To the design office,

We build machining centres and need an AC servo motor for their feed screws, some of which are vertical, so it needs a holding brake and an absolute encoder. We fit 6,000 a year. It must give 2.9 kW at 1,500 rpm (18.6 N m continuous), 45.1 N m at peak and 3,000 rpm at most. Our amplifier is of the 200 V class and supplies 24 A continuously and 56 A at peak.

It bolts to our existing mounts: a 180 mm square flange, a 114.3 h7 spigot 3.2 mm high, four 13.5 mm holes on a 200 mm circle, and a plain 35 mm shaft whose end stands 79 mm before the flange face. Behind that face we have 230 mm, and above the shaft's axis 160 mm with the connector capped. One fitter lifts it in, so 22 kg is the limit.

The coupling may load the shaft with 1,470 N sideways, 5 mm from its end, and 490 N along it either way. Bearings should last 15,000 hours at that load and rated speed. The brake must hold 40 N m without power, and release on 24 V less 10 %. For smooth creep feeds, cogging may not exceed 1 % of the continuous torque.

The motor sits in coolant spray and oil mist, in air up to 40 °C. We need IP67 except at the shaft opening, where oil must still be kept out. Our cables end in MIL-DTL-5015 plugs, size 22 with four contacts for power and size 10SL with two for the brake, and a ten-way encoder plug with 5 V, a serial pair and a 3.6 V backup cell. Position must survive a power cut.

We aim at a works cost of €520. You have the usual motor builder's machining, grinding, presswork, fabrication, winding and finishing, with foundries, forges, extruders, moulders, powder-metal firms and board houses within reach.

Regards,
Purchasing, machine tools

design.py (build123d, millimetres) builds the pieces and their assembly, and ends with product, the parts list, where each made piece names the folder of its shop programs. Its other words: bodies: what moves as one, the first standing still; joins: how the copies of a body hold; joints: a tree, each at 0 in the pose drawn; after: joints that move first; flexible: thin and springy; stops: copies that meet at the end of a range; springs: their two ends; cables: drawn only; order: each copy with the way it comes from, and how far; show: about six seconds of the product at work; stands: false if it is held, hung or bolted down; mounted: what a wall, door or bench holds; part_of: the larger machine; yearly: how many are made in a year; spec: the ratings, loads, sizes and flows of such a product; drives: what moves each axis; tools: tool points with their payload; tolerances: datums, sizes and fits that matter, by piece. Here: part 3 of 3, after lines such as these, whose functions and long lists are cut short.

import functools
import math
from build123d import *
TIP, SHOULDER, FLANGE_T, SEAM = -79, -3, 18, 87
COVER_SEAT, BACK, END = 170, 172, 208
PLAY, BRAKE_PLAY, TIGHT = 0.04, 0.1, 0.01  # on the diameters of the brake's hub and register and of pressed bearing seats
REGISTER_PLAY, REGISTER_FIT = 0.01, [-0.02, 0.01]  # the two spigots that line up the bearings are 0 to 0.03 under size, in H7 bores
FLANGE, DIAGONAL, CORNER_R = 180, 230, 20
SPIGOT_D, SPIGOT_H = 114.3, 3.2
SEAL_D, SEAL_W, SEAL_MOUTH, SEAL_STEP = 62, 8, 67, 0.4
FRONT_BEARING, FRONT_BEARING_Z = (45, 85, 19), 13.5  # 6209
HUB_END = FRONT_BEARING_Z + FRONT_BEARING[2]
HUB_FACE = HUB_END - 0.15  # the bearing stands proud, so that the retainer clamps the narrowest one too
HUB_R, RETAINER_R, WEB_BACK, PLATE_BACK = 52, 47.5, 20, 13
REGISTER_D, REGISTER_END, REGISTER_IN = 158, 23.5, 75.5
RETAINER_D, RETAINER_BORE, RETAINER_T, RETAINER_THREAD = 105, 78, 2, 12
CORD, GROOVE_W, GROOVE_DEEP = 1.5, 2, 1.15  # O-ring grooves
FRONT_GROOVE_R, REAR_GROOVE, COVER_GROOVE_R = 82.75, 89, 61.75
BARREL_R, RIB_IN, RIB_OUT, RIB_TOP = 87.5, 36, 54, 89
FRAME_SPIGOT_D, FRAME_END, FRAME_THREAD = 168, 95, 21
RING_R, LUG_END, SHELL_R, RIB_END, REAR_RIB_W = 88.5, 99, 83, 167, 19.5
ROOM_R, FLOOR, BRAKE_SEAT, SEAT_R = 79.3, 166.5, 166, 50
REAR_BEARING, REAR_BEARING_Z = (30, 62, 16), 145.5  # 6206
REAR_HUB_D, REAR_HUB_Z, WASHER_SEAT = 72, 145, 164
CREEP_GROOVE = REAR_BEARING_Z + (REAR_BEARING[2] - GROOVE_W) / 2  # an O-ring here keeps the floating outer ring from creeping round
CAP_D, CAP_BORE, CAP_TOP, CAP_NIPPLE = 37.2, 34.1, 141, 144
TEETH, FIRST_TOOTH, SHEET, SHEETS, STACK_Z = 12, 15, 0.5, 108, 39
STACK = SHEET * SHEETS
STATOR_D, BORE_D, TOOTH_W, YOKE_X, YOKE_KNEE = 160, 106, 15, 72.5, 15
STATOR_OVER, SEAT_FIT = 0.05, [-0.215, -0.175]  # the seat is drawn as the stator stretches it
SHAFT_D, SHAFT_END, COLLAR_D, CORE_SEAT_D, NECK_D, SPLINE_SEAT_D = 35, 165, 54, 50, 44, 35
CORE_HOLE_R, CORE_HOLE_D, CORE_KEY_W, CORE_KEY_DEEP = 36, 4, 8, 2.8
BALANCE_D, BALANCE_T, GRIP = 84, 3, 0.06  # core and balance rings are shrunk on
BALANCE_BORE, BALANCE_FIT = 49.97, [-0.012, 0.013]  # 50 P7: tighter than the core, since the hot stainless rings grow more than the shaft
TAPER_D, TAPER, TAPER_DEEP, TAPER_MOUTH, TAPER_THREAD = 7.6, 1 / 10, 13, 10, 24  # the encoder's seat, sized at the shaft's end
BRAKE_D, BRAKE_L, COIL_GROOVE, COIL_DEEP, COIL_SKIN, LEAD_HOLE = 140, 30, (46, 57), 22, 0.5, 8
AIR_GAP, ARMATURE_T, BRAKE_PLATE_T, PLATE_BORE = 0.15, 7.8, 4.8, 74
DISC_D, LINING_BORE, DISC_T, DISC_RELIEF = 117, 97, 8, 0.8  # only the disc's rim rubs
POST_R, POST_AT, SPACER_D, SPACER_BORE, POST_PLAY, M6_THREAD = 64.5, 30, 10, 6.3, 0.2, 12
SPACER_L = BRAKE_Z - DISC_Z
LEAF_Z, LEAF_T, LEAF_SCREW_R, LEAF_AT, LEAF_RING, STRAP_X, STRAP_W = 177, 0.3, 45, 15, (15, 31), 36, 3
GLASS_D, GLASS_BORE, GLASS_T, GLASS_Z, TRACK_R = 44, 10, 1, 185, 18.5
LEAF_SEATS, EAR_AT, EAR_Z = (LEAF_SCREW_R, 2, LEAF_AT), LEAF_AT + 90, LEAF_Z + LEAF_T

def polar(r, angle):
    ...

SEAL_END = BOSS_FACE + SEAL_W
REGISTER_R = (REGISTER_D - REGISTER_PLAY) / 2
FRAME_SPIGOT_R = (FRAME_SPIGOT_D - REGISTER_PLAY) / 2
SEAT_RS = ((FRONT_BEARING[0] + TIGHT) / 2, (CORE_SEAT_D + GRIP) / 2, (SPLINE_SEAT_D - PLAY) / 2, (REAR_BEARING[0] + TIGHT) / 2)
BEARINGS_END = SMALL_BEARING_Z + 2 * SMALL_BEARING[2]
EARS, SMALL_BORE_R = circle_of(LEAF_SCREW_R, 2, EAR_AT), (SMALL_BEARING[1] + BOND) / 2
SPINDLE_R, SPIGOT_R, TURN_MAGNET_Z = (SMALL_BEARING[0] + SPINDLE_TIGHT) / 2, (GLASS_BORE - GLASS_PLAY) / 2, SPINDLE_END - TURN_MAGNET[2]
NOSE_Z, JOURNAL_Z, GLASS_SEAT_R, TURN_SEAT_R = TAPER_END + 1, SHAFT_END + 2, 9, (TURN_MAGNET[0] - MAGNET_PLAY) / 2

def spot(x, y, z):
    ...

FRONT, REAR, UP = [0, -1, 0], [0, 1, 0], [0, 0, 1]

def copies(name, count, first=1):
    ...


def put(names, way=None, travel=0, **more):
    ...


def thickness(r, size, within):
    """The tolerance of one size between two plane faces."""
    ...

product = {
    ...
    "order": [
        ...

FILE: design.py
        {"group": "rear end", "steps": [
            put("Rear housing-1"), put("Brake dowel-1", REAR, 12), put("Wave washer-1", FRONT, 80), put("Bearing O-ring-1", FRONT, 70), put("@brake", FRONT, 85),
            put(copies("Brake screw, thread lock", 3), REAR, 20), put("Signal gasket-1", UP, 30), put("Brake plug-1", UP, 30), put("Brake receptacle-1", UP, 40),
            put(copies("Signal receptacle screw", 4), UP, 40)]},
        {"group": "detector", "steps": [put("Detector board-1"), put("Board header-1", REAR, 5)]},
        {"group": "main board", "steps": [put("Encoder board-1"), put("Encoder socket-1", REAR, 5), put("Encoder LED-1", FRONT, 6)]},
        {"group": "encoder", "steps": [
            put("Encoder housing-1"), *[put([f"Encoder bearing outer ring-{k}", f"Encoder bearing inner ring-{k}"], FRONT, 15) for k in (2, 1)],
            put("@detector", REAR, 15), put(copies("Detector screw, thread lock", 2), REAR, 18),
            put("Encoder shaft-1", REAR, 45), put("Encoder circlip-1", FRONT, 20), put("Encoder disc-1", REAR, 15), put("Turn magnet-1", REAR, 6),
            put("Dust ring-1", REAR, 16), put("@main board", REAR, 10), put(copies("Board screw, thread lock", 3), REAR, 12),
            put("Encoder leaf-1", FRONT, 26), put(copies("Leaf screw, thread lock", 2), FRONT, 12)]},
        {"group": "cover", "steps": [
            put("Encoder cover-1"), put("Signal gasket-2", UP, 5), put("Encoder receptacle-1", UP, 15), put(copies("Signal receptacle screw", 4, 5), UP, 20)]},
        {"group": "front end", "steps": [
            put("Front bracket-1"), put(["Front bearing outer ring-1", "Front bearing inner ring-1"], REAR, 25), put("Bearing retainer-1", REAR, 5),
            put(copies("Retainer screw, thread lock", 3), REAR, 15), put("Front O-ring-1", REAR, 20),
            put("@rotor", REAR, 120), put("Front circlip-1", FRONT, 95), put("Oil seal-1", FRONT, 95)]},
        put("@stator"), put("@front end", FRONT, 150), put("@rear end", REAR, 85), put(copies("Rear screw", 4), REAR, 105), put(copies("Tie bolt", 4), FRONT, 120),
        put("@encoder", REAR, 26), put("Encoder screw, thread lock-1", REAR, 55), put(copies("Leaf screw, thread lock", 2, 3), REAR, 30),
        put("Encoder plug-1", UP, 8), put("Cover O-ring-1", REAR, 35), put("@cover", REAR, 35), put(copies("Cover screw", 4), REAR, 46),
        put("Earth washer-1", UP, 30), put("Earth terminal-1", UP, 30), put("Earth screw-1", UP, 35), put("Power gasket-1", UP, 10), put("Phase plug-1", UP, 48),

        put("Power receptacle-1", UP, 20), put(copies("Power receptacle screw", 4), UP, 30), put("Dust cap-1", UP, 25), put("Rating label-1", UP, 10),
    ],
    "show": [{"move": {"brake release": AIR_GAP}, "seconds": 0.5}, {"move": {"shaft": 1080}, "seconds": 2.5}, {"move": {"shaft": 990}, "seconds": 0.7},
             {"move": {"shaft": 0}, "seconds": 2}, {"move": {"brake release": 0}, "seconds": 0.5}],
    # Each half of the encoder's taper is gauged to 0.2 each way along the axis, and runs true within 0.02.
    # With the places below that adds up to 0.9 each way at the encoder's leaf, which gives 1.5.
    "tolerances": {
        "Front bracket": {"general": "ISO 2768-mK", "datums": [[0, 85, 0], [SPIGOT_D / 2, 0, -1.6]], "features": [
            {"at": [SPIGOT_D / 2, 0, -1.6], "size": [-0.025, 0], "ra": 1.6}, {"at": [0, BARREL_R, FLANGE_T], "place": 0.05},
            {"at": [FRONT_BEARING[1] / 2, 0, HUB_END - 8], "size": [-0.018, 0.004], "position": 0.04, "ra": 0.8},
            {"at": [RETAINER_R, 0, HUB_FACE], "place": 0.015}, {"at": [RETAINER_BORE / 2 + 1.5, 0, FRONT_BEARING_Z], "place": 0.015},
            {"at": [REGISTER_R, 0, FLANGE_T + 2.5], "size": REGISTER_FIT, "position": 0.04}, {"at": [SEAL_D / 2, 0, SEAL_END - 3], "size": "H8", "ra": 1.6}]},
        "Frame": {"general": "ISO 2768-mK", "datums": [[0, BARREL_R - 3, FLANGE_T], [REGISTER_D / 2, 0, FLANGE_T + 4]], "features": [
            {"at": [REGISTER_D / 2, 0, FLANGE_T + 4], "size": "H7"}, {"at": [STATOR_D / 2, 0, STACK_Z + STACK / 2], "size": SEAT_FIT, "position": 0.04},
            {"at": [FRAME_SPIGOT_R, 0, FRAME_END - 2], "size": REGISTER_FIT, "position": 0.04}, {"at": [0, BARREL_R - 1.5, SEAM], "place": 0.1},
            {"at": [FRAME_SPIGOT_D / 2 - GROOVE_DEEP, 0, REAR_GROOVE + GROOVE_W / 2], "size": "h9", "ra": 1.6}]},
        "Rear housing": {"general": "ISO 2768-mK", "datums": [[0, -RING_R + 2, SEAM], [FRAME_SPIGOT_D / 2, 0, SEAM + 3]], "features": [
            {"at": [FRAME_SPIGOT_D / 2, 0, SEAM + 3], "size": "H7", "ra": 1.6},
            {"at": [REAR_BEARING[1] / 2, 0, REAR_BEARING_Z + 3], "size": "H6", "position": 0.04, "ra": 0.8},
            {"at": [REAR_BEARING[1] / 2 + GROOVE_DEEP, 0, CREEP_GROOVE + GROOVE_W / 2], "size": "H9"},
            {"at": [(REAR_HUB_D - BRAKE_PLAY) / 2, 0, REAR_BEARING_Z + 8], "size": "h8", "position": 0.1},
            {"at": [REAR_BEARING[1] / 2 - 2.5, 0, WASHER_SEAT], "place": 0.1}, {"at": [*polar(LEAF_SCREW_R + 3, LEAF_AT), LEAF_Z], "place": 0.1}]},
        "Shaft": {"general": "ISO 2768-mK", "datums": [[COLLAR_D / 2 - 1.5, 0, HUB_END], [SEAT_RS[0], 0, HUB_END - 8]], "features": [
            {"at": [SHAFT_D / 2, 0, TIP / 2], "size": [0, 0.01], "position": 0.02, "ra": 0.8},
            {"at": [SEAT_RS[0], 0, HUB_END - 8], "size": [-0.008, 0.003], "ra": 0.4},
            {"at": [0, -SEAT_RS[1], STACK_Z + STACK / 2], "size": "h6", "position": 0.02},
            {"at": [SEAT_RS[3], 0, REAR_BEARING_Z + 8], "size": [-0.008, 0.001], "position": 0.015, "ra": 0.4},
            {"at": [SEAT_RS[3] + 1.5, 0, REAR_BEARING_Z], "place": 0.1}, {"at": [TAPER_MOUTH, 0, SHAFT_END], "place": 0.1}]},
        "Balance ring": {"general": "ISO 2768-mK", "datums": [[CORE_HOLE_R, 0, 0], [BALANCE_BORE / 2, 0, BALANCE_T / 2]], "features": [
            {"at": [BALANCE_BORE / 2, 0, BALANCE_T / 2], "size": BALANCE_FIT}]},
        "Encoder shaft": {"general": "ISO 2768-mK", "datums": [[SPINDLE_R + 0.6, 0, BEARINGS_END], [SPINDLE_R, 0, BEARINGS_END - 5]], "features": [
            {"at": [SPINDLE_R, 0, BEARINGS_END - 5], "size": [-0.006, 0], "ra": 0.4},
            {"at": [SPIGOT_R, 0, GLASS_Z + GLASS_T], "size": "h6", "position": 0.01}, {"at": [GLASS_SEAT_R - 2, 0, GLASS_Z], "place": 0.02}]},
        "Encoder housing": {"general": "ISO 2768-mK", "datums": [[*polar(LEAF_SCREW_R + 3, EAR_AT), EAR_Z], [SMALL_BORE_R, 0, BEARINGS_END - 5]], "features": [
            {"at": [SMALL_BORE_R, 0, BEARINGS_END - 5], "size": "H7"}, {"at": [SMALL_BORE_R - 0.4, 0, BEARINGS_END], "place": 0.05}]},
        "Brake body": {"general": "ISO 2768-mK", "datums": [[SEAT_R, 0, BRAKE_L], [REAR_HUB_D / 2, 0, BRAKE_L / 2]], "features": [
            {"at": [REAR_HUB_D / 2, 0, BRAKE_L / 2], "size": "H8"}]},
        # these three set the brake's air gap
        "Brake spacer": thickness((SPACER_D + SPACER_BORE) / 4, SPACER_L, 0.015),
        "Brake armature": thickness((DISC_D + LINING_BORE) / 4, ARMATURE_T, 0.01),
        "Friction disc": thickness((DISC_D + LINING_BORE) / 4, DISC_T, 0.02),
    },
    # the IP number holds for all but the shaft's opening, and with the plugs on
    "spec": {"size": [FLANGE, END - TIP, FLANGE / 2 + CAP_NIPPLE], "grams": 19200, "volts": 200, "watts": 2900, "ip": 67, "rpm": 3000,
             "mates": [["Front bracket-1", "PCD 200"]],
             "loads": [{"on": "Shaft-1", "newtons": 1470, "way": [0, 0, -1], "at": spot(0, 0, TIP + 5)},
                       {"on": "Shaft-1", "newtons": 490, "way": REAR, "at": spot(0, 0, TIP)}, {"joint": "shaft", "newton_metres": 45.1}]},
}
